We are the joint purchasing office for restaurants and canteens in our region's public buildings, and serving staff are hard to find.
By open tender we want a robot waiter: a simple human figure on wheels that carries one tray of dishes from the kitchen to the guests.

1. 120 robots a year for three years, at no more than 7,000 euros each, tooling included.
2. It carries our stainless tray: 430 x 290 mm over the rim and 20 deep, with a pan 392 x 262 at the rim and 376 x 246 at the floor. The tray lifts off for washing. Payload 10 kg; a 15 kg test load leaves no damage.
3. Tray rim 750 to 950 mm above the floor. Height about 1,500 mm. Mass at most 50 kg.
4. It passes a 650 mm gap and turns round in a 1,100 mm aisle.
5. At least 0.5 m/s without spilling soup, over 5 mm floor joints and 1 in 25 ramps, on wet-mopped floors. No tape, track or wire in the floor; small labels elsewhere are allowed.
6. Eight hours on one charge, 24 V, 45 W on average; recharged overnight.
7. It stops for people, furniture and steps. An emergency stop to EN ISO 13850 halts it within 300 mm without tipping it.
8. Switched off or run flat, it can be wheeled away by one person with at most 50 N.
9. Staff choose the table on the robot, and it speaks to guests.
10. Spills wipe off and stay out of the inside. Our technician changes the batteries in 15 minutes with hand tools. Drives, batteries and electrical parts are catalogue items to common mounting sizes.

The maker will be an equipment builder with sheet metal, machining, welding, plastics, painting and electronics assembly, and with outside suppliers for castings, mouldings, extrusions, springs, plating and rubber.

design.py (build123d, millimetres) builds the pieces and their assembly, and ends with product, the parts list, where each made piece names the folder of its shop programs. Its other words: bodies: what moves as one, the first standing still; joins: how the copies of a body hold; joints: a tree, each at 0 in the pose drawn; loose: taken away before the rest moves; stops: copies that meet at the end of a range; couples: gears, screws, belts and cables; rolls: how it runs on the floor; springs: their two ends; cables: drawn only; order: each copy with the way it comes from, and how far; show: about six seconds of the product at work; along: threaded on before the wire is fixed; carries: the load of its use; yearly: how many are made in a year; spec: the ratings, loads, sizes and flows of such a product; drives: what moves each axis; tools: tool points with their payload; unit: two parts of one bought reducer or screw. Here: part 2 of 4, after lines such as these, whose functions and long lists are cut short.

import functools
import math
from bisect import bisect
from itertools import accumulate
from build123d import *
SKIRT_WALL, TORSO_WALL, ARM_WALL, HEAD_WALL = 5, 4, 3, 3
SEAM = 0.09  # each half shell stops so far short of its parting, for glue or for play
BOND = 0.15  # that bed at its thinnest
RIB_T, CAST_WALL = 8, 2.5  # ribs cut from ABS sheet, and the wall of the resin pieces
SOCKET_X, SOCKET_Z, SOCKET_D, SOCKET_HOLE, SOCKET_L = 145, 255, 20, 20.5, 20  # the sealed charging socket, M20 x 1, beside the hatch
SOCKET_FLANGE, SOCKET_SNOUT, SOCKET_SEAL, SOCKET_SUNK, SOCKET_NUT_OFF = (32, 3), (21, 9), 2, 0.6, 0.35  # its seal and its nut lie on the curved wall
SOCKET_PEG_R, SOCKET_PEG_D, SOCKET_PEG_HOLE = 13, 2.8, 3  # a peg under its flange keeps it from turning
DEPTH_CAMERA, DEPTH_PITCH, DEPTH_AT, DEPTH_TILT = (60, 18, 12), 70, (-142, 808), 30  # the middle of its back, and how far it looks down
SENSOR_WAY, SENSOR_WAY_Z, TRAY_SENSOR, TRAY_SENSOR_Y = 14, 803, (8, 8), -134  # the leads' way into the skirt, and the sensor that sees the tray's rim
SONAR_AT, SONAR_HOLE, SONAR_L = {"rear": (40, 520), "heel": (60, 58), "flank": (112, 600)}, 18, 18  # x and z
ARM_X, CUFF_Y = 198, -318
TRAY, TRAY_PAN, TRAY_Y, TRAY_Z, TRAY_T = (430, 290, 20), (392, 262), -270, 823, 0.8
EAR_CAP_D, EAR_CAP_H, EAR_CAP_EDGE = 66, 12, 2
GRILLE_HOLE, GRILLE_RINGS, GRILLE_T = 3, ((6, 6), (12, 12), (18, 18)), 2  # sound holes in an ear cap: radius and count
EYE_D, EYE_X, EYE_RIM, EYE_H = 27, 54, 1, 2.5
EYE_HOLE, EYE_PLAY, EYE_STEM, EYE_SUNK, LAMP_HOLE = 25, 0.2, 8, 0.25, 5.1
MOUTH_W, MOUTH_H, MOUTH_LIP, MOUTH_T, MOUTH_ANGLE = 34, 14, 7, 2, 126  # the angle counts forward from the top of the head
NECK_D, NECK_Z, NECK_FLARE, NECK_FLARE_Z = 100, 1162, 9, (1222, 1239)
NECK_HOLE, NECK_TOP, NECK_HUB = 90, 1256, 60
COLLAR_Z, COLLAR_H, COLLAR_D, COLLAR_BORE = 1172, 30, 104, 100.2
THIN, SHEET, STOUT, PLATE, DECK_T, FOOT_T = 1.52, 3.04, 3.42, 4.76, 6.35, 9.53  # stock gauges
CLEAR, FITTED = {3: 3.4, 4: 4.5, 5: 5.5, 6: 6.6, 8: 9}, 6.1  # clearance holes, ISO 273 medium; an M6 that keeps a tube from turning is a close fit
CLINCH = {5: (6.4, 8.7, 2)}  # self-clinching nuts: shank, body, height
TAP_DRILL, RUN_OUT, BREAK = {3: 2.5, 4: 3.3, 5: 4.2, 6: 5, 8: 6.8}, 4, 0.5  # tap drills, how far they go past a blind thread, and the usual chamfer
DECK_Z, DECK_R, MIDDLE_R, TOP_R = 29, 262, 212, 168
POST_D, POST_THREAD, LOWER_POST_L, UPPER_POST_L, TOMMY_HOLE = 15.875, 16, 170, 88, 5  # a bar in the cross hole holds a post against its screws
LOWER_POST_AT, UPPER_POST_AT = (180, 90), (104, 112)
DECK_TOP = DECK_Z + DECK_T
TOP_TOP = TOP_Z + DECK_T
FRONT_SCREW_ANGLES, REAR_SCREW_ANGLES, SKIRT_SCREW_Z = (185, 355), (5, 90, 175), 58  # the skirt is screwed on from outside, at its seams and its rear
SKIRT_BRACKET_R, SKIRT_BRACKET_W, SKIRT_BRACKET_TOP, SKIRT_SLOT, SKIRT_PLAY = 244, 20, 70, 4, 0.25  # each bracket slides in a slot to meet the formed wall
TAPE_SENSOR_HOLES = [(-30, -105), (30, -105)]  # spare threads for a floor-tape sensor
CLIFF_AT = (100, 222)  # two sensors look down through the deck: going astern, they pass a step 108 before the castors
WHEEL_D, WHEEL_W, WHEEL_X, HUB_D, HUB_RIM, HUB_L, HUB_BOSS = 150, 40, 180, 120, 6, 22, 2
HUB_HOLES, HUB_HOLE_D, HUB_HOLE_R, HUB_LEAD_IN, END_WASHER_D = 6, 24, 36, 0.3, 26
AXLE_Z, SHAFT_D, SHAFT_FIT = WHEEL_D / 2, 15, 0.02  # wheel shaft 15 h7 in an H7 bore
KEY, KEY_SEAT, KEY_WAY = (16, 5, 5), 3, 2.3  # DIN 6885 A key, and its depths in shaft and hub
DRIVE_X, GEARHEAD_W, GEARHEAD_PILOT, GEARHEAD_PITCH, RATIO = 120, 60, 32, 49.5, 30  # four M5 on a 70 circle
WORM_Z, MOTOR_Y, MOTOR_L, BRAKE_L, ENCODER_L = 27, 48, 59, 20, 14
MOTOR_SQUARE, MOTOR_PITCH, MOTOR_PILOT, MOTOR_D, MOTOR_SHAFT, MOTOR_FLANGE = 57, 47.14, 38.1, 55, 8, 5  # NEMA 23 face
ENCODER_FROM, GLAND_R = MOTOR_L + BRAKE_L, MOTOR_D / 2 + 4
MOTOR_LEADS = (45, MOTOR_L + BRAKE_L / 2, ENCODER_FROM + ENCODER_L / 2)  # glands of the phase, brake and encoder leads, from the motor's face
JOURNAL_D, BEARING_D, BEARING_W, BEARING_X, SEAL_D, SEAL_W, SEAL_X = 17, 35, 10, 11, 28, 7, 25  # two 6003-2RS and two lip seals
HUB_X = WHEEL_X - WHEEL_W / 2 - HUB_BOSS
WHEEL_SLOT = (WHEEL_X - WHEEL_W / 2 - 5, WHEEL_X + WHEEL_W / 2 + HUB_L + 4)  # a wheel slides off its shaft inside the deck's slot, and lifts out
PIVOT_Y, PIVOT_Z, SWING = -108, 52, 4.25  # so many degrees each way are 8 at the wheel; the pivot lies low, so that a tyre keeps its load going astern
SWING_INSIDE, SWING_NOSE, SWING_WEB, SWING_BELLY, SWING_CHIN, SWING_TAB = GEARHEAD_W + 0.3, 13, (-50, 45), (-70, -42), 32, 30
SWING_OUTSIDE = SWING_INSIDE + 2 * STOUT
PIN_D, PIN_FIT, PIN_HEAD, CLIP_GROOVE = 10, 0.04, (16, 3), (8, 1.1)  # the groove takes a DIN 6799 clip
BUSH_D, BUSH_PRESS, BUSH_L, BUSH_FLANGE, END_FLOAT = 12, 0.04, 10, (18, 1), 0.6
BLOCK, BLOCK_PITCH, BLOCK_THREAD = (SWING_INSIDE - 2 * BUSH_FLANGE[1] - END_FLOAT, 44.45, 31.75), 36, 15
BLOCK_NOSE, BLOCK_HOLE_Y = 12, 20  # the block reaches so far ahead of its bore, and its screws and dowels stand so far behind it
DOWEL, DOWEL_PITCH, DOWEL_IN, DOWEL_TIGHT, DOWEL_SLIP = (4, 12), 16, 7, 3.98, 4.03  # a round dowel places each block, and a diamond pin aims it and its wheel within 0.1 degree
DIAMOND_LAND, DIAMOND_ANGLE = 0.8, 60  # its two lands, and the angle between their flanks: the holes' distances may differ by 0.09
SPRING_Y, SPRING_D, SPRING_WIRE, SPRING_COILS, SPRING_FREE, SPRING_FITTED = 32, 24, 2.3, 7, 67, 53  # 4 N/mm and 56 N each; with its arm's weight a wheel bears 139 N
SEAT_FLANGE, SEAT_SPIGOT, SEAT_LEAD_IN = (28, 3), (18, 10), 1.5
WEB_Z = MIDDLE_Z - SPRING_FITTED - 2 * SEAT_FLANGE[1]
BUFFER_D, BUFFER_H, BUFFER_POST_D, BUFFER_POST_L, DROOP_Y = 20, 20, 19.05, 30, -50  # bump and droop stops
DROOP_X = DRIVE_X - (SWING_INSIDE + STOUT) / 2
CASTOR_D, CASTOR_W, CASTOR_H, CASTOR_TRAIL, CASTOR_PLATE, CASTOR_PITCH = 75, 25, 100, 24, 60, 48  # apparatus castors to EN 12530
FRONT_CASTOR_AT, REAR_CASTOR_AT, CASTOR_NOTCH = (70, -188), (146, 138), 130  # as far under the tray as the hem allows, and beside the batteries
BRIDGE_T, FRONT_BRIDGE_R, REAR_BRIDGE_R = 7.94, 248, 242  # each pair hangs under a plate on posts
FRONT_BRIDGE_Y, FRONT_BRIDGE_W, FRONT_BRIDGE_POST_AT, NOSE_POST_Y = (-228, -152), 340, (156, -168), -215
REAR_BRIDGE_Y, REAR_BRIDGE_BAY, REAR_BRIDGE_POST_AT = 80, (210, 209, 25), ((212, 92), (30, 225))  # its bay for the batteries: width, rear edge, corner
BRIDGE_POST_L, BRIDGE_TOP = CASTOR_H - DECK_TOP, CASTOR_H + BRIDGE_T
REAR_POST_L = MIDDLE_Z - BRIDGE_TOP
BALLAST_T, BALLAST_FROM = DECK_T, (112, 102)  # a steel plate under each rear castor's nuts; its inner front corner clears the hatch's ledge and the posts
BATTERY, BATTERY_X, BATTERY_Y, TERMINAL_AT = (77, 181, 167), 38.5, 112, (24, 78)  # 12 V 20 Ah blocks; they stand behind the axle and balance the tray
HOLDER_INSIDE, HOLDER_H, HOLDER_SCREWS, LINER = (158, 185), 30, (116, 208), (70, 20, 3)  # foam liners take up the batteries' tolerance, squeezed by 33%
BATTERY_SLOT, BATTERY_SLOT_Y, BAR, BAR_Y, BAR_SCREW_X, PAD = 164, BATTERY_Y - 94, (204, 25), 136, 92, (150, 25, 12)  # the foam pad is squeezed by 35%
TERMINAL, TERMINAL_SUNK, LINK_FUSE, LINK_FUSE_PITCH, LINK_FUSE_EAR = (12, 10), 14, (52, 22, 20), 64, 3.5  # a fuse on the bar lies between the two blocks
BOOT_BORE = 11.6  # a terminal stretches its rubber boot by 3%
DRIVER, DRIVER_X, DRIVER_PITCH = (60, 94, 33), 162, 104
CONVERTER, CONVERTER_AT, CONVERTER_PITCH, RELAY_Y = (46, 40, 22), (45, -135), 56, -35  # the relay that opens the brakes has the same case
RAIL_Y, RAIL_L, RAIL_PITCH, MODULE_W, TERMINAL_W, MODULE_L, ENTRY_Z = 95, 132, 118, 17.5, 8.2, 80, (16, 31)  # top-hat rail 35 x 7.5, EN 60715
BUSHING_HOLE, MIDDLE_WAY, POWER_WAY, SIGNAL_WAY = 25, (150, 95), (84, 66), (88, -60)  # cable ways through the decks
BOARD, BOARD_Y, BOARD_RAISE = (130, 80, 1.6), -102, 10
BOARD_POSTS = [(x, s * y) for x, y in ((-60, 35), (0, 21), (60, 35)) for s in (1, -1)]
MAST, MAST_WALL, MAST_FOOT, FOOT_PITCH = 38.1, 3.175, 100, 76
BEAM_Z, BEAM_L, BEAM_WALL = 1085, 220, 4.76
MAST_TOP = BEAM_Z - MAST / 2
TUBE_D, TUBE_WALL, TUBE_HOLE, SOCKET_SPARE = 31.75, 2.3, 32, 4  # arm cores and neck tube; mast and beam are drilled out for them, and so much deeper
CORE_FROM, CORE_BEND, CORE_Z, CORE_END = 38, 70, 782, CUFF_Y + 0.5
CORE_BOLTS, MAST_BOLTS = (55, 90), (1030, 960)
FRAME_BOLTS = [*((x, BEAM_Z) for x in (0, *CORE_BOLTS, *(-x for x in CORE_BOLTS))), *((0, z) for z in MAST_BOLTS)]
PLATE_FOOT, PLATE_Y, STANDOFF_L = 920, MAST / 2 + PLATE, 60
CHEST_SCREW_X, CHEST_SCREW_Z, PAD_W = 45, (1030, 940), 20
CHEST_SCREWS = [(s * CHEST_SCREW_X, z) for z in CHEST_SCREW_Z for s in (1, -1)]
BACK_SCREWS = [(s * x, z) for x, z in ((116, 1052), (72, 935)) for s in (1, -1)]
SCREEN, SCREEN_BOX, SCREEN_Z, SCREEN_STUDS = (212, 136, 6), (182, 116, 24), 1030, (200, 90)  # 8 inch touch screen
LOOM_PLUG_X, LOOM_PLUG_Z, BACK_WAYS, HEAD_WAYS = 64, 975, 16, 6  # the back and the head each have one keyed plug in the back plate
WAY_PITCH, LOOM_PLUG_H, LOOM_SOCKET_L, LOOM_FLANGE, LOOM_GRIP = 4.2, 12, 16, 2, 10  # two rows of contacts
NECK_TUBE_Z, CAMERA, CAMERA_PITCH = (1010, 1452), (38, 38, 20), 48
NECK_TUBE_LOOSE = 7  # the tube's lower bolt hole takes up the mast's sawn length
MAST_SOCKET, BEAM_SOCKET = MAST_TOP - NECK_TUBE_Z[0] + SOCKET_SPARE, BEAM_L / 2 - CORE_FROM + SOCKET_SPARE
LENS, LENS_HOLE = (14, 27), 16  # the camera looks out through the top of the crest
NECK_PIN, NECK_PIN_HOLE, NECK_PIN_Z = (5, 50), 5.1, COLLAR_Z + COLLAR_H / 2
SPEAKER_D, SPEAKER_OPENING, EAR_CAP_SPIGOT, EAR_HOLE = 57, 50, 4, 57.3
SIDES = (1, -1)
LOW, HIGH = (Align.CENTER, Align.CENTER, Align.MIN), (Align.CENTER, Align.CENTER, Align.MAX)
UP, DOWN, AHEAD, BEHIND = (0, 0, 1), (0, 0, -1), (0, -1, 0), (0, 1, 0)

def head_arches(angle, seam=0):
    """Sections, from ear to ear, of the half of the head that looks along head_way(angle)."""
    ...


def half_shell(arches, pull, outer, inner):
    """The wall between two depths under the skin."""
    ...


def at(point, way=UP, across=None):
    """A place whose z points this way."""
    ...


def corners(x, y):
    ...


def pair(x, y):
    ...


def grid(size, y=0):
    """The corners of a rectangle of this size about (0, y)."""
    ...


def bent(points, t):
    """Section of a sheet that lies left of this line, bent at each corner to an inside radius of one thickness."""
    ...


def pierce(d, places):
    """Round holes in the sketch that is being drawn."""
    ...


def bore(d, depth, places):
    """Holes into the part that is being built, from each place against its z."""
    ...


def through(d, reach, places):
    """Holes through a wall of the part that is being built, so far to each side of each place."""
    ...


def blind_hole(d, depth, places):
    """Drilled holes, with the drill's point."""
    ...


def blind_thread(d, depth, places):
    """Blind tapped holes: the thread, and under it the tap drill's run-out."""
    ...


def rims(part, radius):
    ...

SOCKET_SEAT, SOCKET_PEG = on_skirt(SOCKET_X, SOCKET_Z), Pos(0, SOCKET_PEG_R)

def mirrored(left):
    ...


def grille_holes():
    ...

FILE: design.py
def make_ear_cap():
    """The speaker's grille and seat."""
    with BuildPart() as cap:
        Cylinder(EAR_CAP_D / 2, EAR_CAP_H, align=LOW)
        fillet(cap.edges().sort_by(Axis.Z)[-1], EAR_CAP_EDGE)
        Cylinder(SPEAKER_D / 2, EAR_CAP_SPIGOT, align=HIGH)
        chamfer(cap.edges().sort_by(Axis.Z)[0], BREAK)
        bore(SPEAKER_OPENING, 20, [(0, 0, EAR_CAP_H - GRILLE_T)])
        through(GRILLE_HOLE, EAR_CAP_H, grille_holes())
    return cap.part


def make_eye():
    """A lens with a lamp in its stem."""
    stem = (EYE_HOLE - EYE_PLAY) / 2
    with BuildPart() as eye:
        with BuildSketch(Plane.XZ):
            with BuildLine():
                Polyline((0, EYE_H), (0, -EYE_STEM), (stem - BREAK, -EYE_STEM), (stem, BREAK - EYE_STEM), (stem, 0), (EYE_D / 2, 0), (EYE_D / 2, EYE_RIM))
                TangentArc((0, EYE_H), (EYE_D / 2, EYE_RIM), tangent=(1, 0))
            make_face()
        revolve(axis=Axis.Z)
        bore(LAMP_HOLE, EYE_STEM, [at((0, 0, -EYE_STEM), DOWN)])
    return eye.part


def make_mouth():
    with BuildPart() as mouth:
        with BuildSketch() as smile:
            with BuildLine():
                ThreePointArc((-MOUTH_W / 2, MOUTH_H / 2), (0, -MOUTH_H / 2), (MOUTH_W / 2, MOUTH_H / 2))
                ThreePointArc((-MOUTH_W / 2, MOUTH_H / 2), (0, MOUTH_LIP - MOUTH_H / 2), (MOUTH_W / 2, MOUTH_H / 2))
            make_face()
            fillet(smile.vertices(), 0.8)
        extrude(amount=MOUTH_T, dir=UP)
    return mouth.part


def make_neck():
    r, spigot = NECK_D / 2, NECK_HOLE / 2 - BOND
    with BuildPart() as neck:
        with BuildSketch(Plane.XZ):
            with BuildLine():
                Polyline((r + NECK_FLARE, NECK_FLARE_Z[1]), (r + NECK_FLARE, NECK_TOP), (0, NECK_TOP), (0, NECK_Z), (r, NECK_Z), (r, NECK_FLARE_Z[0]))
                TangentArc((r, NECK_FLARE_Z[0]), (r + NECK_FLARE, NECK_FLARE_Z[1]), tangent=(0, 1))
            make_face()
        revolve(axis=Axis.Z)
        add(half_shell([a for a in head_arches(180) if abs(a[0].X) < NECK_HOLE], DOWN, -SEAM, 30), mode=Mode.SUBTRACT)  # the head sits on the flare
        with Locations((0, 0, NECK_TOP)):
            Cylinder(spigot, NECK_TOP - NECK_FLARE_Z[0], align=HIGH)
        with BuildSketch(Plane.XZ):  # hollow
            Polygon((0, NECK_Z), (r - CAST_WALL, NECK_Z), (r - CAST_WALL, NECK_FLARE_Z[0]), (spigot - CAST_WALL, NECK_FLARE_Z[1] - 5), (spigot - CAST_WALL, NECK_TOP), (0, NECK_TOP), align=None)
        revolve(axis=Axis.Z, mode=Mode.SUBTRACT)
        with Locations((0, 0, NECK_Z)):  # hub on four webs
            Cylinder(TUBE_HOLE / 2 + 3, NECK_HUB, align=LOW)
            Box(NECK_D - CAST_WALL, CAST_WALL, NECK_HUB, align=LOW)
            Box(CAST_WALL, NECK_D - CAST_WALL, NECK_HUB, align=LOW)
        with Locations(at((0, 0, NECK_PIN_Z), BEHIND)):  # boss for the cross pin
            Cylinder(NECK_PIN[0], NECK_D - CAST_WALL)
        bore(TUBE_HOLE + 0.1, NECK_TOP, [(0, 0, NECK_TOP)])
        bore(NECK_PIN_HOLE, NECK_D, [at((0, NECK_D - NECK_PIN[1] / 2, NECK_PIN_Z), BEHIND)])
    return neck.part


def make_collar():
    """It covers the hole of the pin that sets the head's height and keeps it facing forward."""
    with BuildPart() as collar:
        Cylinder(COLLAR_D / 2, COLLAR_H)
        Hole(COLLAR_BORE / 2)
        chamfer(collar.edges().group_by(Axis.Z)[-1], BREAK)
    return collar.part


# ================================================================ decks and posts
def turned_by(angle, x, y):
    p = Vector(x, y).rotate(Axis.Z, angle)
    return p.X, p.Y


LOWER_POSTS, REAR_POSTS, UPPER_POSTS = pair(LOWER_POST_AT[0], -LOWER_POST_AT[1]), pair(*LOWER_POST_AT), corners(*UPPER_POST_AT)
SKIRT_SCREW_ANGLES = FRONT_SCREW_ANGLES + REAR_SCREW_ANGLES
SKIRT_ANGLES = (*SKIRT_SCREW_ANGLES, 270)  # the last bracket has no screw: it backs the hem in front
SKIRT_HOLES = [turned_by(a, SKIRT_BRACKET_R, 0) for a in SKIRT_ANGLES]
CASTOR_SPOTS = pair(*FRONT_CASTOR_AT) + pair(*REAR_CASTOR_AT)
BRIDGE_POSTS = [(0, NOSE_POST_Y), *(p for x, y in (FRONT_BRIDGE_POST_AT, *REAR_BRIDGE_POST_AT) for p in pair(x, y))]
BLOCK_HOLES = [(s * DRIVE_X + x, y) for s in SIDES for x, y in pair(BLOCK_PITCH / 2, PIVOT_Y + BLOCK_HOLE_Y)]
DOWELS, DIAMOND_PINS = (pair(DRIVE_X + s * DOWEL_PITCH / 2, PIVOT_Y + BLOCK_HOLE_Y) for s in SIDES)
HOLDER_HOLES = grid(HOLDER_SCREWS, BATTERY_Y)
CASTOR_HOLES = [(x + u, v) for x, y in CASTOR_SPOTS for u, v in grid((CASTOR_PITCH, CASTOR_PITCH), y)]
FRONT_CASTOR_HOLES, REAR_CASTOR_HOLES = CASTOR_HOLES[:8], CASTOR_HOLES[8:]
SPRINGS = [(s * DRIVE_X, y) for s in SIDES for y in (-SPRING_Y, SPRING_Y)]
DRIVER_HOLES = [(s * DRIVER_X, y * DRIVER_PITCH / 2) for s in SIDES for y in SIDES]
CONVERTER_HOLES = [(u + x, y) for u, v in (*pair(*CONVERTER_AT), (0, RELAY_Y)) for x, y in pair(CONVERTER_PITCH / 2, v)]
MIDDLE_WAYS, TOP_WAYS = corners(*MIDDLE_WAY), pair(*POWER_WAY) + pair(*SIGNAL_WAY)
FOOT_HOLES, BOARD_HOLES = grid((FOOT_PITCH, FOOT_PITCH)), [(x, BOARD_Y + y) for x, y in BOARD_POSTS]
RAIL_HOLES = pair(RAIL_PITCH / 2, RAIL_Y)


def make_bottom_deck():
    with BuildPart() as deck:
        with BuildSketch() as plan:
            Circle(DECK_R)
            with Locations(*pair(sum(WHEEL_SLOT) / 2, 0)):
                Rectangle(WHEEL_SLOT[1] - WHEEL_SLOT[0], WHEEL_D - 2, mode=Mode.SUBTRACT)
            with Locations(*pair(DRIVE_X + 3, 8)):  # the gearheads dip through here
                Rectangle(SWING_OUTSIDE + 12, 84, mode=Mode.SUBTRACT)
            with Locations(*pair(REAR_CASTOR_AT[0], WHEEL_D / 2)):  # each slot opens into the notch behind it
                Rectangle(CASTOR_D, CASTOR_D, mode=Mode.SUBTRACT)
            fillet(plan.vertices().filter_by(lambda v: math.hypot(v.X, v.Y) < DECK_R - 1), 4)
            for x, y in CASTOR_SPOTS:  # each castor swivels in a notch
                SlotCenterPoint((2 * x, 2 * y), (x, y), CASTOR_NOTCH, mode=Mode.SUBTRACT)
            fillet(plan.vertices().filter_by(lambda v: math.hypot(v.X, v.Y) > DECK_R - 1 and abs(v.Y) > 1), 4)
            pierce(CLEAR[8], LOWER_POSTS)
            pierce(CLEAR[6], BLOCK_HOLES)
            pierce(DOWEL_SLIP, DOWELS + DIAMOND_PINS)
            pierce(6, BRIDGE_POSTS + pair(DROOP_X, DROOP_Y))
            pierce(5, HOLDER_HOLES + SKIRT_HOLES)
            pierce(4, TAPE_SENSOR_HOLES)
            pierce(SONAR_HOLE, pair(*CLIFF_AT))
        extrude(amount=DECK_T)
        chamfer([edge for face in deck.faces().filter_by(Plane.XY) for edge in face.outer_wire().edges()], BREAK)  # fingers under the hem meet this rim
    return deck.part


def make_middle_deck():
    with BuildPart() as deck:
        with BuildSketch() as plan:
            Circle(MIDDLE_R)
            with Locations((0, BATTERY_SLOT_Y)):  # the batteries lift out toward the hatch
                Rectangle(BATTERY_SLOT, 2 * MIDDLE_R, align=(Align.CENTER, Align.MIN), mode=Mode.SUBTRACT)
            fillet(plan.vertices().filter_by(lambda v: abs(v.X) < MIDDLE_R - 1), 4)
            pierce(CLEAR[8], LOWER_POSTS + REAR_POSTS + UPPER_POSTS)
            pierce(CLEAR[6], SPRINGS + pair(DRIVE_X, 0))
            pierce(BUSHING_HOLE, MIDDLE_WAYS)
            pierce(5, pair(BAR_SCREW_X, BAR_Y))
            pierce(4, DRIVER_HOLES + CONVERTER_HOLES)
        extrude(amount=DECK_T)
    return deck.part


def make_top_deck():
    with BuildPart() as deck:
        with BuildSketch():
            Circle(TOP_R)
            pierce(CLEAR[8], UPPER_POSTS + FOOT_HOLES)
            pierce(BUSHING_HOLE, TOP_WAYS)
            pierce(4, RAIL_HOLES)
            pierce(3, BOARD_HOLES)
        extrude(amount=DECK_T)
    return deck.part


def post(length):
    with BuildPart() as bar:
        Cylinder(POST_D / 2, length, align=LOW)
        chamfer(bar.edges().filter_by(GeomType.CIRCLE), BREAK)
        blind_thread(8, POST_THREAD, [at((0, 0, length)), at((0, 0, 0), DOWN)])
        through(TOMMY_HOLE, POST_D, [at((0, 0, length / 2), AHEAD)])
    return bar.part


def make_lower_post():
    return post(LOWER_POST_L)


def make_upper_post():
    return post(UPPER_POST_L)


def make_rear_post():
    return post(REAR_POST_L)


def make_castor_bridge():
    """It carries the front castors, and is drawn about the robot's axis."""
    with BuildPart() as bridge:
        with BuildSketch() as plan:
            Circle(FRONT_BRIDGE_R)
            with Locations((0, sum(FRONT_BRIDGE_Y) / 2)):
                Rectangle(FRONT_BRIDGE_W, FRONT_BRIDGE_Y[1] - FRONT_BRIDGE_Y[0], mode=Mode.INTERSECT)
            fillet(plan.vertices(), 5)
            pierce(CLEAR[6], [(x, y) for x, y in BRIDGE_POSTS + CASTOR_HOLES if y < 0])
        extrude(amount=BRIDGE_T)
    return bridge.part


def make_rear_bridge():
    """It reaches round the batteries, carries the rear castors and posts, and ties the bottom deck across their notches."""
    width, back, corner = REAR_BRIDGE_BAY
    with BuildPart() as bridge:
        with BuildSketch() as plan:
            Circle(REAR_BRIDGE_R)
            with Locations((0, REAR_BRIDGE_Y)):
                Rectangle(2 * DECK_R, DECK_R, align=(Align.CENTER, Align.MIN), mode=Mode.INTERSECT)
            RectangleRounded(width, 2 * back, corner, mode=Mode.SUBTRACT)
            fillet(plan.vertices().group_by(Axis.Y)[0], 5)
            pierce(CLEAR[6], [(x, y) for x, y in BRIDGE_POSTS + CASTOR_HOLES if y > 0])
            pierce(CLEAR[8], REAR_POSTS)
        extrude(amount=BRIDGE_T)
    return bridge.part


def make_ballast_plate():
    """It lies on the left of the rear bridge, and is drawn about the robot's axis. Turned over, it fits the right."""
    with BuildPart() as plate:
        with BuildSketch() as plan:
            Circle(REAR_BRIDGE_R)
            with Locations(BALLAST_FROM):
                Rectangle(DECK_R, DECK_R, align=(Align.MIN, Align.MIN), mode=Mode.INTERSECT)
            fillet(plan.vertices(), 5)
            pierce(CLEAR[6], REAR_CASTOR_HOLES[:4])
        extrude(amount=BALLAST_T / 2, both=True)
    return plate.part


def make_bridge_post():
    with BuildPart() as bar:
        Cylinder(POST_D / 2, BRIDGE_POST_L, align=LOW)
        chamfer(bar.edges().filter_by(GeomType.CIRCLE), BREAK)
        Hole(CLEAR[6] / 2)
    return bar.part


def make_battery_holder():
    x, y, lip, relief, ear = HOLDER_INSIDE[0] / 2 + THIN, HOLDER_INSIDE[1] / 2 + THIN, 80, 4, 28
    with BuildPart() as holder:
        extrude(Plane.XZ * bent([(-x, HOLDER_H), (-x, 0), (x, 0), (x, HOLDER_H)], THIN), amount=y - 2 * relief, both=True)
        extrude(Plane.YZ * bent([(-y, HOLDER_H), (-y, 0), (y, 0), (y, HOLDER_H)], THIN), amount=lip / 2, both=True)
        with BuildSketch():  # four ears, beside the lips
            with Locations(*pair(HOLDER_SCREWS[0] / 2, 0)):
                RectangleRounded(ear, HOLDER_SCREWS[1] + 16, 5)
        extrude(amount=THIN)
        through(CLEAR[5], 5, grid(HOLDER_SCREWS))
    return holder.part


def make_battery_bar():
    with BuildPart() as bar:
        with BuildSketch():
            RectangleRounded(*BAR, 4)
            pierce(CLEAR[5], pair(BAR_SCREW_X, 0))
            pierce(4, pair(LINK_FUSE_PITCH / 2, 0))
        extrude(amount=PLATE)
    return bar.part


def make_battery_pad():
    with BuildPart() as pad:
        Box(*PAD, align=LOW)
    return pad.part


def make_holder_liner():
    with BuildPart() as liner:
        Box(*LINER, align=LOW)
    return liner.part


def make_main_board():
    with BuildPart() as board:
        with BuildSketch():
            Rectangle(*BOARD[:2])
            pierce(3.2, BOARD_POSTS)
        extrude(amount=BOARD[2])
    return board.part


# ================================================================ suspension and wheels
GEARHEAD_HOLES = grid((GEARHEAD_PITCH, GEARHEAD_PITCH))


def make_swing_cheek():
    """Its origin is on the wheel's axis. The gearhead slides up into the fork, and the tab stands in the web."""
    top, belly, fork, (near, far) = WEB_Z - STOUT - AXLE_Z, PIVOT_Z - AXLE_Z, GEARHEAD_PILOT + 0.2, SWING_WEB
    with BuildPart() as cheek:
        with BuildSketch() as plan:
            with BuildLine():
                nose = CenterArc((PIVOT_Y, belly), SWING_NOSE, 140, 150)
                Polyline(nose @ 1, *((x, belly) for x in SWING_BELLY), (-SWING_CHIN, -SWING_CHIN), (far, -SWING_CHIN), (far, top), (near, top), nose @ 0)
            make_face()
            with Locations((0, top)):
                Rectangle(SWING_TAB, 2 * STOUT)
            with Locations((0, -SWING_CHIN)):
                SlotCenterToCenter(2 * SWING_CHIN, fork, rotation=90, mode=Mode.SUBTRACT)
            chamfer(plan.vertices().filter_by(lambda v: abs(v.X) < SWING_CHIN - 1).group_by(Axis.Y)[0], 1)
            pierce(CLEAR[5], GEARHEAD_HOLES)
            pierce(PIN_D, [(PIVOT_Y, belly)])
        extrude(amount=STOUT / 2, both=True, dir=UP)
    return cheek.part


def make_swing_web():
    """It is MIG-welded across two cheeks, from outside, and carries the springs."""
    with BuildPart() as web:
        with BuildSketch():
            with Locations((0, sum(SWING_WEB) / 2)):
                Rectangle(SWING_OUTSIDE, SWING_WEB[1] - SWING_WEB[0])
            with Locations(*pair(SWING_OUTSIDE / 2, 0)):
                Rectangle(2 * STOUT, SWING_TAB + 0.4, mode=Mode.SUBTRACT)
            pierce(CLEAR[6], [(0, s * SPRING_Y) for s in SIDES])
        extrude(amount=STOUT)
    return web.part


def make_pivot_block():
    """It lies under the motor; its origin is on the deck, under the bore."""
    with BuildPart() as block:
        with Locations((0, BLOCK[1] / 2 - BLOCK_NOSE)):
            Box(*BLOCK, align=LOW)
        through(BUSH_D, BLOCK[0], [at((0, 0, PIVOT_Z - DECK_TOP), (1, 0, 0))])
        chamfer(rims(block, BUSH_D / 2), BREAK)
        blind_thread(6, BLOCK_THREAD, [at((x, y, 0), DOWN) for x, y in pair(BLOCK_PITCH / 2, BLOCK_HOLE_Y)])
        blind_hole(DOWEL_TIGHT, DOWEL_IN + 2, [at((x, y, 0), DOWN) for x, y in pair(DOWEL_PITCH / 2, BLOCK_HOLE_Y)])
    return block.part


PIN_GRIP = SWING_OUTSIDE + 2 + END_FLOAT  # the arm, a washer and end float
PIN_L = PIN_GRIP + CLIP_GROOVE[1] + 3


def make_pivot_pin():
    with BuildPart() as pin:
        Cylinder(PIN_HEAD[0] / 2, PIN_HEAD[1], align=LOW)
        Cylinder((PIN_D - PIN_FIT) / 2, PIN_L, align=HIGH)
        chamfer(pin.edges().sort_by(Axis.Z)[0], 2 * BREAK)
        with BuildSketch(Plane.XY.offset(-PIN_GRIP)):
            Circle(PIN_D)
            Circle(CLIP_GROOVE[0] / 2, mode=Mode.SUBTRACT)
        extrude(amount=-CLIP_GROOVE[1], mode=Mode.SUBTRACT)
    return pin.part


def make_spring_seat():
    with BuildPart() as seat:
        Cylinder(SEAT_FLANGE[0] / 2, SEAT_FLANGE[1], align=LOW)
        Cylinder(SEAT_SPIGOT[0] / 2, SEAT_FLANGE[1] + SEAT_SPIGOT[1], align=LOW)
        chamfer(seat.edges().sort_by(Axis.Z)[-1], SEAT_LEAD_IN)
        Hole(6 / 2)
    return seat.part


def make_spring():
    with BuildPart() as spring:  # the coils are drawn as their envelope
        Cylinder(SPRING_D / 2, SPRING_FITTED, align=LOW)
        Hole(SPRING_D / 2 - SPRING_WIRE)
    return spring.part


def make_buffer_post():
    with BuildPart() as bar:
        Cylinder(BUFFER_POST_D / 2, BUFFER_POST_L, align=LOW)
        chamfer(bar.edges().filter_by(GeomType.CIRCLE), BREAK)
        Hole(6 / 2)
    return bar.part


def hub_holes():
    return [turned_by(360 * k / HUB_HOLES, HUB_HOLE_R, 0) for k in range(HUB_HOLES)]


def make_wheel_hub():
    r = HUB_D / 2
    with BuildPart() as hub:
        with Locations((0, 0, HUB_BOSS)):
            Cylinder(r, WHEEL_W, align=LOW)
        chamfer(hub.edges().filter_by(GeomType.CIRCLE), 2 * BREAK)
        Cylinder(END_WASHER_D / 2, HUB_BOSS, align=LOW)
        bore(HUB_D - 2 * HUB_RIM, WHEEL_W, [(0, 0, HUB_L + WHEEL_W)])
        through(SHAFT_D, HUB_D, [(0, 0, 0)])
        chamfer(rims(hub, SHAFT_D / 2).sort_by(Axis.Z)[0], HUB_LEAD_IN)
        through(HUB_HOLE_D, HUB_D, hub_holes())
        Box(SHAFT_D / 2 + KEY_WAY, KEY[1], HUB_D, align=(Align.MIN, Align.CENTER, Align.CENTER), mode=Mode.SUBTRACT)
    return hub.part


def make_end_washer():
    with BuildPart() as washer:
        Cylinder(END_WASHER_D / 2, SHEET, align=LOW)
        Hole(CLEAR[5] / 2)
    return washer.part


# ================================================================ frame inside the figure
def make_mast_foot():
    with BuildPart() as foot:
        with BuildSketch():
            RectangleRounded(MAST_FOOT, MAST_FOOT, 10)
            Rectangle(MAST + 0.3, MAST + 0.3, mode=Mode.SUBTRACT)
            pierce(8, FOOT_HOLES)
        extrude(amount=FOOT_T)
    return foot.part


def box_tube(wall):
    with BuildSketch() as section:
        Rectangle(MAST, MAST)
        Rectangle(MAST - 2 * wall, MAST - 2 * wall, mode=Mode.SUBTRACT)
    return section.sketch


def make_mast():
    with BuildPart() as mast:
        extrude(box_tube(MAST_WALL), amount=MAST_TOP - TOP_TOP)
        bore(TUBE_HOLE, MAST_SOCKET, [(0, 0, MAST_TOP - TOP_TOP)])
        through(FITTED, MAST, [at((0, 0, z - TOP_TOP), AHEAD) for z in MAST_BOLTS])
    return mast.part


def make_shoulder_beam():
    with BuildPart() as beam:
        extrude(Plane.YZ * box_tube(BEAM_WALL), amount=BEAM_L / 2, both=True)
        through(TUBE_HOLE, MAST, [(0, 0, 0)])
        blind_hole(TUBE_HOLE, BEAM_SOCKET, [at((s * BEAM_L / 2, 0, 0), (s, 0, 0)) for s in SIDES])
        through(FITTED, MAST, [at((x, 0, 0), AHEAD) for x, z in FRAME_BOLTS if z == BEAM_Z])
    return beam.part


def gusset(wing, foot):
    """A plate that ties the beam to the mast: half its width along the beam, and at its foot."""
    side = [(foot, PLATE_FOOT), (foot, MAST_BOLTS[1]), (wing, MAST_TOP - 30), (wing, BEAM_Z + MAST / 2)]
    with BuildSketch() as plate:
        Polygon(*side, *[(-x, z) for x, z in side[::-1]], align=None)
        fillet(plate.vertices(), 8)
        pierce(CLEAR[6], FRAME_BOLTS)
    return plate.sketch


def make_chest_plate():
    with BuildPart() as plate:
        with BuildSketch():
            add(gusset(BEAM_L / 2, CHEST_SCREW_X + 14))
            pierce(CLEAR[6], CHEST_SCREWS)
        extrude(amount=PLATE)
    return plate.part


LOOM_PLUGS = {BACK_WAYS: (-LOOM_PLUG_X, LOOM_PLUG_Z), HEAD_WAYS: (LOOM_PLUG_X, LOOM_PLUG_Z)}


def loom_width(ways):
    return ways / 2 * WAY_PITCH + 2


def make_back_plate():
    with BuildPart() as plate:
        with BuildSketch():
            add(gusset(BACK_SCREWS[0][0] + 12, BACK_SCREWS[2][0] + 12))
            pierce(16, CHEST_SCREWS)  # the chest's screws are driven through these
            pierce(CLEAR[6], BACK_SCREWS)
            for ways, place in LOOM_PLUGS.items():
                with Locations(place):
                    Rectangle(loom_width(ways) + 3.4, LOOM_PLUG_H + 0.4, mode=Mode.SUBTRACT)
        extrude(amount=PLATE)
    return plate.part


@functools.cache
def make_left_core():
    with BuildPart() as core:
        with BuildLine() as line:
            FilletPolyline((CORE_FROM, 0, BEAM_Z), (ARM_X, 0, BEAM_Z), (ARM_X, 0, CORE_Z), (ARM_X, CORE_END, CORE_Z), radius=CORE_BEND)
        with BuildSketch(Plane.YZ.offset(CORE_FROM)):
            with Locations((0, BEAM_Z)):
                Circle(TUBE_D / 2)
                Circle(TUBE_D / 2 - TUBE_WALL, mode=Mode.SUBTRACT)
        sweep(path=line.line)
        through(FITTED, TUBE_D, [at((x, 0, BEAM_Z), AHEAD) for x in CORE_BOLTS])
    return core.part


def make_right_core():
    return mirrored(make_left_core())


def make_neck_tube():
    foot = NECK_TUBE_Z[0]
    with BuildPart() as tube:
        Cylinder(TUBE_D / 2, NECK_TUBE_Z[1] - foot, align=LOW)
        Hole(TUBE_D / 2 - TUBE_WALL)
        through(FITTED, TUBE_D, [at((0, 0, BEAM_Z - foot), AHEAD)])
        through(NECK_TUBE_LOOSE, TUBE_D, [at((0, 0, MAST_BOLTS[0] - foot), AHEAD)])
        through(NECK_PIN_HOLE, TUBE_D, [at((0, 0, NECK_PIN_Z - foot), AHEAD)])
    return tube.part


def make_camera_plate():
    with BuildPart() as plate:
        with BuildSketch():
            SlotOverall(CAMERA_PITCH + 14, TUBE_HOLE + 12)
            pierce(TUBE_HOLE, [(0, 0)])
            pierce(3, pair(CAMERA_PITCH / 2, 0))
        extrude(amount=PLATE)
    return plate.part

# ================================================================ bought: the wheel drive
def make_gearhead_case():
    """Its origin is on the output axis, which runs along x; the worm runs along y above it."""
    flange = Plane.XZ.shift_origin((0, 0, WORM_Z)).offset(-MOTOR_Y)
    with BuildPart() as case:
        Box(GEARHEAD_W, 62, 62)
        fillet(case.edges().filter_by(Axis.X), 5)
        Cylinder(GEARHEAD_PILOT / 2, GEARHEAD_W + 6, rotation=(0, 90, 0))
        with BuildSketch(flange):
            Circle(19)
        extrude(amount=MOTOR_Y + 40)
        with BuildSketch(flange):
            RectangleRounded(MOTOR_SQUARE, MOTOR_SQUARE, 4)
            pierce(4, grid((MOTOR_PITCH, MOTOR_PITCH)))
        extrude(amount=7)
        bore(MOTOR_PILOT + 0.1, 2, [at((0, MOTOR_Y, WORM_Z), BEHIND)])
        bore(14.1, MOTOR_Y + 34, [at((0, MOTOR_Y, WORM_Z), BEHIND)])
        for d, half in ((46, BEARING_X), (BEARING_D, BEARING_X + BEARING_W), (SEAL_D, GEARHEAD_W)):
            through(d, half, [at((0, 0, 0), (1, 0, 0))])
        bore(5, 11, [at((s * GEARHEAD_W / 2, y, z), (s, 0, 0)) for s in SIDES for y, z in GEARHEAD_HOLES])
    return case.part


def make_worm():
    """Its teeth aren't drawn. It runs along z, with a D-shaped socket for the motor at z = 0."""
    with BuildPart() as worm:
        with Locations((0, 0, -3)):
            Cylinder(7, MOTOR_Y + 30.8, align=HIGH)
        extrude(motor_shaft(0.01), amount=-21, mode=Mode.SUBTRACT)
    return worm.part


def motor_shaft(play):
    with BuildSketch() as section:
        Circle(MOTOR_SHAFT / 2 + play)
        split(bisect_by=Plane.YZ.offset(MOTOR_SHAFT / 2 - 0.8 + play), keep=Keep.BOTTOM)
    return section.sketch


SHAFT_SHOULDER = HUB_X - DRIVE_X
SHAFT_END, KEY_X = SHAFT_SHOULDER + HUB_L - 0.5, SHAFT_SHOULDER + HUB_L / 2


def make_worm_wheel():
    """The wheel on its output shaft, along z. Its teeth aren't drawn."""
    with BuildPart() as wheel:
        Cylinder(WORM_Z - 7.3, 16)
        Cylinder(11, 2 * BEARING_X)
        with Locations((0, 0, SHAFT_SHOULDER)):
            Cylinder(JOURNAL_D / 2, SHAFT_SHOULDER + SEAL_X + SEAL_W, align=HIGH)
        Cylinder((SHAFT_D - SHAFT_FIT) / 2, SHAFT_END, align=LOW)
        chamfer(wheel.edges().sort_by(Axis.Z)[-1], 0.5)
        bore(5, 14, [(0, 0, SHAFT_END)])
        with BuildSketch(Plane((SHAFT_D / 2 - KEY_SEAT, 0, KEY_X), x_dir=UP, z_dir=(1, 0, 0))):
            SlotOverall(*KEY[:2])
        extrude(amount=KEY[2], mode=Mode.SUBTRACT)
    return wheel.part


def ring(inside, outside, height):
    with BuildPart() as part:
        Cylinder(outside / 2, height, align=LOW)
        Hole(inside / 2)
    return part.part


def make_bearing_outer():
    return ring(26.1, BEARING_D, BEARING_W)


def make_bearing_inner():
    return ring(JOURNAL_D, 26, BEARING_W)


def make_shaft_seal():
    return ring(JOURNAL_D, SEAL_D, SEAL_W)


def make_motor_stator():
    """Its face lies on z = 0 and its body toward +z; the leads leave toward +x."""
    with BuildPart() as stator:
        with BuildSketch():
            RectangleRounded(MOTOR_SQUARE, MOTOR_SQUARE, 4)
            pierce(CLEAR[4], grid((MOTOR_PITCH, MOTOR_PITCH)))
        extrude(amount=MOTOR_FLANGE)
        Cylinder(MOTOR_D / 2, MOTOR_L, align=LOW)
        Cylinder(MOTOR_PILOT / 2, 1.6, align=HIGH)
        with Locations(at((0, 0, MOTOR_LEADS[0]), (1, 0, 0))):
            Cylinder(6, GLAND_R, align=LOW)
        bore(27, MOTOR_L - 19.8, [(0, 0, MOTOR_L - 9.9)])
        Hole(MOTOR_SHAFT / 2 + 0.03)
    return stator.part


def make_motor_rotor():
    with BuildPart() as rotor:
        extrude(motor_shaft(0), amount=-20)
        with Locations((0, 0, -2.5)):
            Cylinder(MOTOR_SHAFT / 2, ENCODER_FROM + 10.5, align=LOW)
        with Locations((0, 0, 10)):  # magnets
            Cylinder(13, MOTOR_L - 20, align=LOW)
        with Locations((0, 0, MOTOR_L + 2), (0, 0, ENCODER_FROM + 5)):  # brake disc and encoder disc
            Cylinder(15, 2)
    return rotor.part


def make_motor_brake():
    """Springs close it on the rotor's disc, and its coil holds it open. Its plate and springs aren't drawn."""
    with BuildPart() as brake:
        with Locations((0, 0, MOTOR_L)):
            Cylinder(25, BRAKE_L, align=LOW)
        with Locations(at((0, 0, MOTOR_LEADS[1]), (1, 0, 0))):
            Cylinder(4, GLAND_R, align=LOW)
        bore(44, 8, [at((0, 0, MOTOR_L), DOWN)])
        bore(2 * MOTOR_SHAFT, BRAKE_L, [(0, 0, ENCODER_FROM)])
    return brake.part


def make_encoder():
    with BuildPart() as encoder:
        with Locations((0, 0, ENCODER_FROM)):
            Cylinder(25, ENCODER_L, align=LOW)
        fillet(encoder.edges().sort_by(Axis.Z)[-1], 2)
        with Locations(at((0, 0, MOTOR_LEADS[2]), (1, 0, 0))):
            Cylinder(4, GLAND_R, align=LOW)
        bore(40, ENCODER_L - 3, [at((0, 0, ENCODER_FROM), DOWN)])
    return encoder.part


def make_tyre():
    with BuildPart() as tyre:
        Cylinder(WHEEL_D / 2, WHEEL_W)
        fillet(tyre.edges().filter_by(GeomType.CIRCLE), 6)
        Hole(HUB_D / 2 + 0.04)
    return tyre.part


def make_key():
    with BuildPart() as key:
        with BuildSketch():
            SlotOverall(*KEY[:2])
        extrude(amount=KEY[2])
        chamfer(key.faces().sort_by(Axis.Z)[0].edges() + key.faces().sort_by(Axis.Z)[-1].edges(), 0.3)
    return key.part


def make_bush():
    with BuildPart() as bush:
        Cylinder((BUSH_D + BUSH_PRESS) / 2, BUSH_L - BUSH_FLANGE[1], align=HIGH)
        chamfer(bush.edges().sort_by(Axis.Z)[0], 0.5)
        Cylinder(BUSH_FLANGE[0] / 2, BUSH_FLANGE[1], align=LOW)
        Hole(PIN_D / 2)
    return bush.part


def make_buffer_stud():
    with BuildPart() as stud:
        Cylinder(BUFFER_D / 2 - 0.3, 2, align=LOW)
        Cylinder(6 / 2, 18, align=HIGH)
        chamfer(stud.edges().sort_by(Axis.Z)[0], 0.7)
    return stud.part


def make_buffer_rubber():
    with BuildPart() as rubber:
        with Locations((0, 0, BUFFER_H)):
            Cylinder(BUFFER_D / 2, BUFFER_H - 2, align=HIGH)
    return rubber.part


# ================================================================ bought: castors
CASTOR_AXLE = Location((-CASTOR_TRAIL, 0, CASTOR_D / 2 - CASTOR_H), (90, 0, 0))


def make_castor_plate():
    with BuildPart() as plate:
        with BuildSketch():
            RectangleRounded(CASTOR_PLATE, CASTOR_PLATE, 5)
            pierce(6.2, grid((CASTOR_PITCH, CASTOR_PITCH)))
        extrude(amount=-2)
        with Locations((0, 0, -2)):  # upper ball race and king pin
            Cone(18.4, 14.4, 3.6, align=HIGH)
            Cylinder(4, 10.2, align=HIGH)
        with Locations((0, 0, -12.2)):
            Cone(3.6, 5.8, 1.8, align=HIGH)
    return plate.part


def make_castor_fork():
    with BuildPart() as fork:
        with BuildSketch(Plane.YZ):  # a crown and two legs
            with Locations((0, -10 - CASTOR_H)):
                RectangleRounded(CASTOR_W + 9, 2 * CASTOR_H, 5)
                RectangleRounded(CASTOR_W + 5, 2 * CASTOR_H - 4, 3, mode=Mode.SUBTRACT)
        extrude(amount=2 * CASTOR_D, both=True)
        with BuildSketch(Plane.XZ):
            Polygon((20, -10), (-20, -10), (-34, -62), (-30, -71), (-18, -71), (20, -20), align=None)
        extrude(amount=CASTOR_D, both=True, mode=Mode.INTERSECT)
        with Locations((0, 0, -10)):  # lower ball race
            Cone(20, 18.4, 4, align=LOW)
        through(8.2, 12, [(0, 0, -10)])
        with Locations(CASTOR_AXLE):
            Cylinder(3, CASTOR_W + 17)
        with BuildSketch(Plane(CASTOR_AXLE).offset(CASTOR_W / 2 + 4.5), Plane(CASTOR_AXLE).offset(-CASTOR_W / 2 - 8.4)):  # bolt head and nut
            RegularPolygon(4.8, 6, major_radius=False)
        extrude(amount=3.9)
    return fork.part


def make_castor_wheel():
    with BuildPart() as wheel:
        with Locations(CASTOR_AXLE):
            Cylinder(CASTOR_D / 2, CASTOR_W)
        fillet(wheel.edges().filter_by(GeomType.CIRCLE), 6)
        bore(50, 6, [Plane(CASTOR_AXLE).offset(z) for z in (CASTOR_W / 2, 6 - CASTOR_W / 2)])
        with Locations(CASTOR_AXLE):
            Cylinder(7.4, CASTOR_W + 4.6)
        through(6.2, 25, [CASTOR_AXLE])
    return wheel.part


# ================================================================ bought: electrics
def make_battery():
    with BuildPart() as battery:
        Box(*BATTERY, align=LOW)
        chamfer(battery.edges(), 2)
        with Locations(*[(x, y, BATTERY[2] - TERMINAL_SUNK) for x, y in pair(*TERMINAL_AT)]):  # two sunk terminals
            Box(30, 26, 20, align=LOW, mode=Mode.SUBTRACT)
            Cylinder(TERMINAL[0] / 2, TERMINAL[1], align=LOW)
    return battery.part


def make_terminal_boot():
    """It is stretched over a terminal and its lug, and the lead leaves through its neck."""
    with BuildPart() as boot:
        Cylinder(TERMINAL[0] / 2 + 2, TERMINAL[1] + 3, align=LOW)
        fillet(boot.edges().sort_by(Axis.Z)[-1], 2)
        Cylinder(3.5, TERMINAL[1] + 8, align=LOW)
        bore(BOOT_BORE, TERMINAL[1] + 1, [at((0, 0, 0), DOWN)])
        Hole(3.2 / 2)
    return boot.part


def make_link_fuse():
    """Its two terminals face the rear, under a cover."""
    with BuildPart() as holder:
        Box(*LINK_FUSE, align=LOW)
        chamfer(holder.faces().sort_by(Axis.Z)[-1].edges(), 2)
        with BuildSketch():
            SlotOverall(LINK_FUSE_PITCH + 12, 12)
            pierce(CLEAR[4], pair(LINK_FUSE_PITCH / 2, 0))
        extrude(amount=LINK_FUSE_EAR)
        bore(7, 6, [at((x, y, LINK_FUSE[2] / 2), BEHIND) for x, y in pair(BATTERY_X - TERMINAL_AT[0], LINK_FUSE[1] / 2)])
    return holder.part


def make_driver():
    """Its terminals face the rear, its plugs the front."""
    with BuildPart() as driver:
        with BuildSketch():
            RectangleRounded(DRIVER[0], DRIVER_PITCH + 10, 3)
            pierce(CLEAR[4], [(0, s * DRIVER_PITCH / 2) for s in SIDES])
        extrude(amount=3)
        Box(*DRIVER, align=LOW)
        with Locations((0, 0, DRIVER[2])), GridLocations(7, 0, 8, 1):  # cooling fins
            Box(4, DRIVER[1], 6, align=HIGH, mode=Mode.SUBTRACT)
    return driver.part


def make_converter():
    with BuildPart() as converter:
        with BuildSketch():
            SlotOverall(CONVERTER_PITCH + 12, 14)
            pierce(CLEAR[4], pair(CONVERTER_PITCH / 2, 0))
        extrude(amount=3)
        Box(*CONVERTER, align=LOW)
        chamfer(converter.faces().sort_by(Axis.Z)[-1].edges(), 1.5)
    return converter.part


def make_rail():
    with BuildPart() as rail:
        with BuildSketch(Plane.YZ):
            Polygon((0, 0), (13.5, 0), (13.5, 6.5), (17.5, 6.5), (17.5, 7.5), (12.5, 7.5), (12.5, 1), (0, 1), align=None)
            mirror(about=Plane.YZ)
        extrude(amount=RAIL_L / 2, both=True)
        through(CLEAR[4], 2, pair(RAIL_PITCH / 2, 0))
    return rail.part


def rail_module(height, lever=0, width=MODULE_W):
    """A housing to DIN 43880, whose two barbs snap under the rail's lips."""
    with BuildPart() as module:
        with BuildSketch(Plane.YZ):
            Polygon((0, 7.5), (17.55, 7.5), (17.55, 6.45), (16.9, 6.45), (18.5, 2.5), (MODULE_L / 2, 2.5), (MODULE_L / 2, 44), (22.5, 48), (22.5, height), (0, height), align=None)
            mirror(about=Plane.YZ)
        extrude(amount=width / 2 - 0.05, both=True)
        if lever:
            with Locations((0, -6, height)):
                Box(9, 6, lever, align=LOW)
        bore(min(7, width - 3), 6, [at((0, s * MODULE_L / 2, z), (0, s, 0)) for s in SIDES for z in ENTRY_Z])
    return module.part


def make_fuse_holder():
    return rail_module(70)


def make_breaker():
    return rail_module(68, 8)


def make_contactor():
    return rail_module(66)


def make_battery_guard():
    return rail_module(62)


def make_return_terminal():
    return rail_module(52)


def make_fuse_terminal():
    return rail_module(56, width=TERMINAL_W)


def make_depth_camera():
    """Its back lies on z = 0 and it looks along +z."""
    with BuildPart() as camera:
        Box(*DEPTH_CAMERA, align=LOW)
        fillet(camera.edges().filter_by(Axis.Z), 3)
        with BuildSketch():
            SlotOverall(DEPTH_PITCH + 9, 9)
            pierce(CLEAR[3], pair(DEPTH_PITCH / 2, 0))
        extrude(amount=2)
        bore(10, 0.5, [(x, 0, DEPTH_CAMERA[2]) for x in (-16, 0, 16)])  # the lens, between two lamps
    return camera.part


def make_tray_sensor():
    """Its flange lies on z = 0 and it looks along +z."""
    with BuildPart() as sensor:
        Cylinder(TRAY_SENSOR[0] / 2, TRAY_SENSOR[1], align=HIGH)
        chamfer(sensor.edges().sort_by(Axis.Z)[0], BREAK)
        Cylinder(TRAY_SENSOR[0] / 2 + 1.5, 1.5, align=LOW)
        bore(3, 0.3, [(x, y, 1.5) for x, y in pair(2, 0)])  # lamp and receiver
    return sensor.part


def snap_sensor(panel):
    """A potted sensor in a snap bezel. Its flange lies on z = 0 and it looks along +z."""
    with BuildPart() as sensor:
        add(snap_bushing(SONAR_HOLE, panel))
        Cylinder(SONAR_HOLE / 2, 1.5, align=LOW)
        Cylinder(SONAR_HOLE / 2 - 2.5, SONAR_L, align=HIGH)
        bore(SONAR_HOLE - 4, 0.3, [(0, 0, 1.5)])
    return sensor.part


def make_sonar():
    return snap_sensor(SKIRT_WALL + 0.5)


def make_cliff_sensor():
    return snap_sensor(DECK_T)


def loom_nose(ways, play):
    """Section of the plug's nose, with the key that lets it in one way only."""
    with BuildSketch() as nose:
        Rectangle(loom_width(ways) - 2 + 2 * play, LOOM_PLUG_H - 4 + 2 * play)
        with Locations((WAY_PITCH / 2, LOOM_PLUG_H / 2 - 2)):
            Rectangle(2 + 2 * play, 2 + 2 * play)
    return nose.sketch


def make_loom_socket(ways):
    """Its flange lies on z = 0, two barbed arms snap behind the plate, and the plug comes from +z."""
    w = loom_width(ways)
    with BuildPart() as socket:
        Box(w + 7, LOOM_PLUG_H + 4, LOOM_FLANGE, align=LOW)
        Box(w, LOOM_PLUG_H, LOOM_SOCKET_L, align=HIGH)
        with BuildSketch(Plane.XZ):
            with Locations((w / 2, 0)):
                Polygon((0.7, 0), (0.7, -PLATE - 3), (1.2, -PLATE - 3), (2.2, -PLATE - 0.05), (1.65, -PLATE - 0.05), (1.65, 0), align=None)
            mirror(about=Plane.YZ)
        extrude(amount=3, both=True)
        extrude(Pos(0, 0, LOOM_FLANGE) * loom_nose(ways, 0.05), amount=-LOOM_GRIP - 0.5, mode=Mode.SUBTRACT)
    return socket.part


def make_loom_plug(ways):
    """Its shoulder lies on z = 0."""
    with BuildPart() as plug:
        extrude(loom_nose(ways, 0), amount=-LOOM_GRIP)
        Box(loom_width(ways), LOOM_PLUG_H - 2, LOOM_GRIP, align=LOW)
        with Locations((0, 1 - LOOM_PLUG_H / 2, 0)):  # the latch's lever
            Box(6, 5, LOOM_GRIP, align=LOW)
    return plug.part


def make_screen():
    """Its bezel seats on z = 0, and four studs reach in."""
    with BuildPart() as screen:
        with BuildSketch():
            RectangleRounded(*SCREEN[:2], 8)
        extrude(amount=SCREEN[2])
        chamfer(screen.faces().sort_by(Axis.Z)[-1].edges(), 1.5)
        with Locations((0, 0, SCREEN[2])):  # the display
            Box(172, 108, 1, align=HIGH, mode=Mode.SUBTRACT)
        with BuildSketch():
            RectangleRounded(*SCREEN_BOX[:2], 6)
        extrude(amount=-SCREEN_BOX[2])
        with Locations(*grid(SCREEN_STUDS)):
            Cylinder(3 / 2, 9, align=HIGH)
    return screen.part


def make_camera():
    with BuildPart() as camera:
        with BuildSketch():
            SlotOverall(CAMERA_PITCH + 8, 9)
            pierce(CLEAR[3], pair(CAMERA_PITCH / 2, 0))
        extrude(amount=2)
        Box(*CAMERA, align=LOW)
        fillet(camera.edges().filter_by(Axis.Z).filter_by(lambda e: e.length == CAMERA[2]), 5)
        Cylinder(LENS[0] / 2, CAMERA[2] + LENS[1], align=LOW)
    return camera.part


def make_speaker():
    """Its rim lies on z = 0 and it sounds toward +z."""
    with BuildPart() as speaker:
        with BuildSketch(Plane.XZ):
            Polygon((0, -17), (14.5, -17), (14.5, -9.5), (22.9, -9.5), (24.7, -1.5), (SPEAKER_D / 2, -1.5), (SPEAKER_D / 2, 0), (SPEAKER_OPENING / 2, 0), (SPEAKER_OPENING / 2, -0.8),
                    (20, -0.8), (10.4, -8), (0, -5.5), align=None)
        revolve(axis=Axis.Z)
    return speaker.part


def make_lamp():
    with BuildPart() as lamp:
        Cylinder(5 / 2, 8.6, align=LOW)
        fillet(lamp.edges().sort_by(Axis.Z)[-1], 2.45)
        Cylinder(5.8 / 2, 1, align=LOW)
        Box(3, 0.5, 4, align=HIGH)
    return lamp.part


def make_stop_body():
    with BuildPart() as body:
        Cylinder(29.5 / 2, 11, align=LOW)
        fillet(body.edges().sort_by(Axis.Z)[-1], 1.2)
        Cylinder(22 / 2, 13, align=HIGH)
        bore(18.3, 6, [(0, 0, 11)])
    return body.part


def make_stop_head():
    with BuildPart() as head:
        with Locations((0, 0, 39)):
            Cylinder(40 / 2, 19, align=HIGH)
            fillet(head.edges().sort_by(Axis.Z)[-1], 9.5)
            fillet(head.edges().sort_by(Axis.Z)[0], 1.5)
            Cylinder(18 / 2, 29, align=HIGH)
    return head.part


def make_stop_nut():
    with BuildPart() as nut:
        Cylinder(29 / 2, 6, align=HIGH)
        with PolarLocations(29 / 2, 12):
            Hole(1.45)
        Hole(22 / 2)
    return nut.part


def make_stop_contacts():
    with BuildPart() as contacts:
        with Locations((0, 0, -13)):
            Box(29.5, 29.5, 6, align=HIGH)
        with Locations((0, 0, -19)), GridLocations(10, 0, 2, 1):
            Box(9.7, 38, 28, align=HIGH)
        with Locations((0, 0, -39)), GridLocations(10, 38, 2, 2):  # the wires go in here
            Box(4.5, 12, 4.5, mode=Mode.SUBTRACT)
    return contacts.part


def make_power_body():
    with BuildPart() as body:
        Cylinder(25 / 2, 2.2, align=LOW)
        chamfer(body.edges().sort_by(Axis.Z)[-1], 0.8)
        Cylinder(22 / 2, 16, align=HIGH)
        Cylinder(20 / 2, 30, align=HIGH)
        with Locations((0, 0, -30)), GridLocations(5.5, 0, 3, 1):  # tabs
            Box(0.5, 2.8, 7, align=HIGH)
        bore(17.2, 5.6, [(0, 0, 2.2)])
    return body.part


def make_power_button():
    with BuildPart() as button:
        with Locations((0, 0, 2.5)):
            Cylinder(17 / 2, 2.8, align=HIGH)
        fillet(button.edges().sort_by(Axis.Z)[-1], 0.25)
    return button.part


SOCKET_CUPS = [turned_by(angle, 4, 0) for angle in (90, 210, 330)]


def make_socket():
    """Its seal lies on z = 0, and the plug comes from +z. The live contacts are sunk."""
    with BuildPart() as socket:
        with Locations((0, 0, SOCKET_SEAL)):
            Cylinder(SOCKET_FLANGE[0] / 2, SOCKET_FLANGE[1], align=LOW)
            Cylinder(SOCKET_SNOUT[0] / 2, SOCKET_FLANGE[1] + SOCKET_SNOUT[1], align=LOW)
            Cylinder(SOCKET_D / 2, SOCKET_SEAL + SOCKET_L - 5, align=HIGH)
        chamfer(socket.edges().sort_by(Axis.Z)[0], BREAK)
        with Locations(SOCKET_PEG):
            Cylinder(SOCKET_PEG_D / 2, 4 * SOCKET_SEAL)
        with BuildSketch(socket.faces().sort_by(Axis.Z)[-1]):  # for the plug's shell and its three pins
            Circle(18 / 2)
            Circle(15 / 2, mode=Mode.SUBTRACT)
            with Locations(*SOCKET_CUPS):
                Circle(2.5 / 2)
        extrude(amount=-10, mode=Mode.SUBTRACT)
        with Locations((0, 0, -SOCKET_L)), Locations(*SOCKET_CUPS):  # solder cups
            Cylinder(1.5, 5, align=LOW)
    return socket.part


def make_socket_cap():
    """One rubber moulding: the seal under the socket's flange, a strap, and the cap that is stretched over the snout."""
    r, rim = SOCKET_FLANGE[0] / 2, SOCKET_SEAL + SOCKET_FLANGE[1]
    top = rim + SOCKET_SNOUT[1] + SOCKET_SEAL
    with BuildPart() as cap:
        with BuildSketch(Plane.YZ):  # strap
            with Locations((0, (top + 1) / 2)):
                SlotOverall(2 * (r + top), top - 1)
                SlotOverall(2 * (r + top) - 2, top - 3, mode=Mode.SUBTRACT)
            split(bisect_by=Plane.YZ)
        extrude(amount=2.5, both=True)
        Cylinder(r, SOCKET_SEAL, align=LOW)
        with Locations((0, 0, rim)):
            Cylinder(SOCKET_SNOUT[0] / 2 + SOCKET_SEAL, top - rim, align=LOW)
        through(SOCKET_D, rim, [(0, 0, 0)])
        through(SOCKET_PEG_D, SOCKET_SEAL, [SOCKET_PEG])
        bore(SOCKET_SNOUT[0] - 0.5, SOCKET_SNOUT[1], [at((0, 0, rim), DOWN)])
    return cap.part


def snap_bushing(hole, panel):
    """Its flange lies on z = 0, and four barbed fingers snap under the panel."""
    r = hole / 2
    with BuildPart() as bushing:
        with BuildSketch(Plane.XZ):
            Polygon((r - 1.5, 1.5), (r + 2.5, 1.5), (r + 2.5, 0), (r - 0.05, 0), (r - 0.05, -panel - 0.05), (r + 0.5, -panel - 0.05), (r - 0.5, -panel - 3), (r - 1.5, -panel - 3), align=None)
        revolve(axis=Axis.Z)
        with PolarLocations(r, 4):
            Box(6, hole / 8, panel + 4, align=HIGH, mode=Mode.SUBTRACT)
    return bushing.part


def make_cable_bushing():
    return snap_bushing(BUSHING_HOLE, DECK_T)


def make_tray():
    def pan(depth):
        with BuildPart() as body:
            for z in (depth, TRAY[2]):
                with BuildSketch(Plane.XY.offset(z)):
                    less = 0.4 * (TRAY[2] - z) + depth
                    RectangleRounded(TRAY_PAN[0] - 2 * less, TRAY_PAN[1] - 2 * less, 24 - less)
            loft(ruled=True)
        return body.part

    with BuildPart() as tray:
        add(pan(0))
        with BuildSketch(Plane.XY.offset(TRAY[2])):
            RectangleRounded(*TRAY[:2], 10)
        extrude(amount=-TRAY_T)
        add(pan(TRAY_T), mode=Mode.SUBTRACT)
    return tray.part


# ================================================================ bought: fasteners
BUTTON_HEADS = {3: (5.7, 1.65, 2), 4: (7.6, 2.2, 2.5), 5: (9.5, 2.75, 3), 6: (10.5, 3.3, 4), 8: (14, 4.4, 5)}  # ISO 7380: across, high, key
CAP_HEADS = {4: (7, 4, 3), 5: (8.5, 5, 4), 6: (10, 6, 5), 8: (13, 8, 6)}  # ISO 4762
SUNK_HEAD = (8.96, 2.48, 2.5)  # ISO 10642, M4


def screw(d, length, across, high, key, crown):
    with BuildPart() as part:
        Cylinder(across / 2, high, align=LOW)
        fillet(part.edges().sort_by(Axis.Z)[-1], crown * high)
        Cylinder(d / 2, length, align=HIGH)
        chamfer(part.edges().sort_by(Axis.Z)[0], 0.12 * d)
        with BuildSketch(Plane.XY.offset(high)):
            RegularPolygon(key / 2, 6, major_radius=False)
        extrude(amount=-0.55 * high, mode=Mode.SUBTRACT)
    return part.part


@functools.cache
def make_button_screw(d, length):
    return screw(d, length, *BUTTON_HEADS[d], 0.85)


@functools.cache
def make_cap_screw(d, length):
    return screw(d, length, *CAP_HEADS[d], 0.1)


def make_sunk_screw(d, length):
    across, high, key = SUNK_HEAD
    with BuildPart() as part:
        Cylinder(d / 2, length, align=HIGH)
        chamfer(part.edges().sort_by(Axis.Z)[0], 0.1 * d)
        Cone(d / 2, across / 2, high, align=HIGH)
        with BuildSketch():
            RegularPolygon(key / 2, 6, major_radius=False)
        extrude(amount=-0.7 * high, mode=Mode.SUBTRACT)
    return part.part


def make_tapping_screw():
    return screw(2.9, 9.5, 5.5, 2.4, 1.8, 0.45)


def hexagon(flats, height, hole=0, stud=None):
    """A nut, or with a stud (across, long) a bolt or a standoff; hole is (across, deep) from the top."""
    with BuildPart() as part:
        with BuildSketch():
            RegularPolygon(flats / 2, 6, major_radius=False)
        extrude(amount=height)
        if stud:
            Cylinder(stud[0] / 2, stud[1], align=HIGH)
            chamfer(part.edges().sort_by(Axis.Z)[0], 0.1 * stud[0])
        if hole:
            bore(*hole, [(0, 0, height)])
    return part.part


@functools.cache
def make_nut(d, flats, height):
    return hexagon(flats, height, (d, height))


def make_droop_bolt():
    return hexagon(10, 4, stud=(6, 16))


def make_standoff():
    return hexagon(10, STANDOFF_L, (6, 12), (6, 10))


def make_board_standoff():
    return hexagon(5.5, BOARD_RAISE, (3, 6), (3, 6))


@functools.cache
def make_clinch_nut(d):
    shank, body, height = CLINCH[d]
    with BuildPart() as nut:
        Cylinder(body / 2, height, align=LOW)
        Cylinder(shank / 2, 0.9, align=HIGH)
        Hole(d / 2)
    return nut.part


def make_dowel(d, length):
    with BuildPart() as pin:
        Cylinder(d / 2, length, align=LOW)
        chamfer(pin.edges().filter_by(GeomType.CIRCLE), 0.1 * d)
    return pin.part


def make_diamond_pin():
    """Its round shank is pressed into the block. The head bears on two lands that face along y, square to the line from the round dowel."""
    d, length = DOWEL
    with BuildPart() as pin:
        add(make_dowel(d, length))
        with BuildSketch(Plane.XY.offset(DOWEL_IN)):
            x, y = DIAMOND_LAND / 2, math.sqrt(d ** 2 - DIAMOND_LAND ** 2) / 2
            slope = math.tan(math.radians(DIAMOND_ANGLE / 2))
            waist, tip = x + y * slope, y + x / slope
            Circle(d)
            Polygon((waist, 0), (0, tip), (-waist, 0), (0, -tip), align=None, mode=Mode.SUBTRACT)
        extrude(amount=length - DOWEL_IN, mode=Mode.SUBTRACT)
    return pin.part
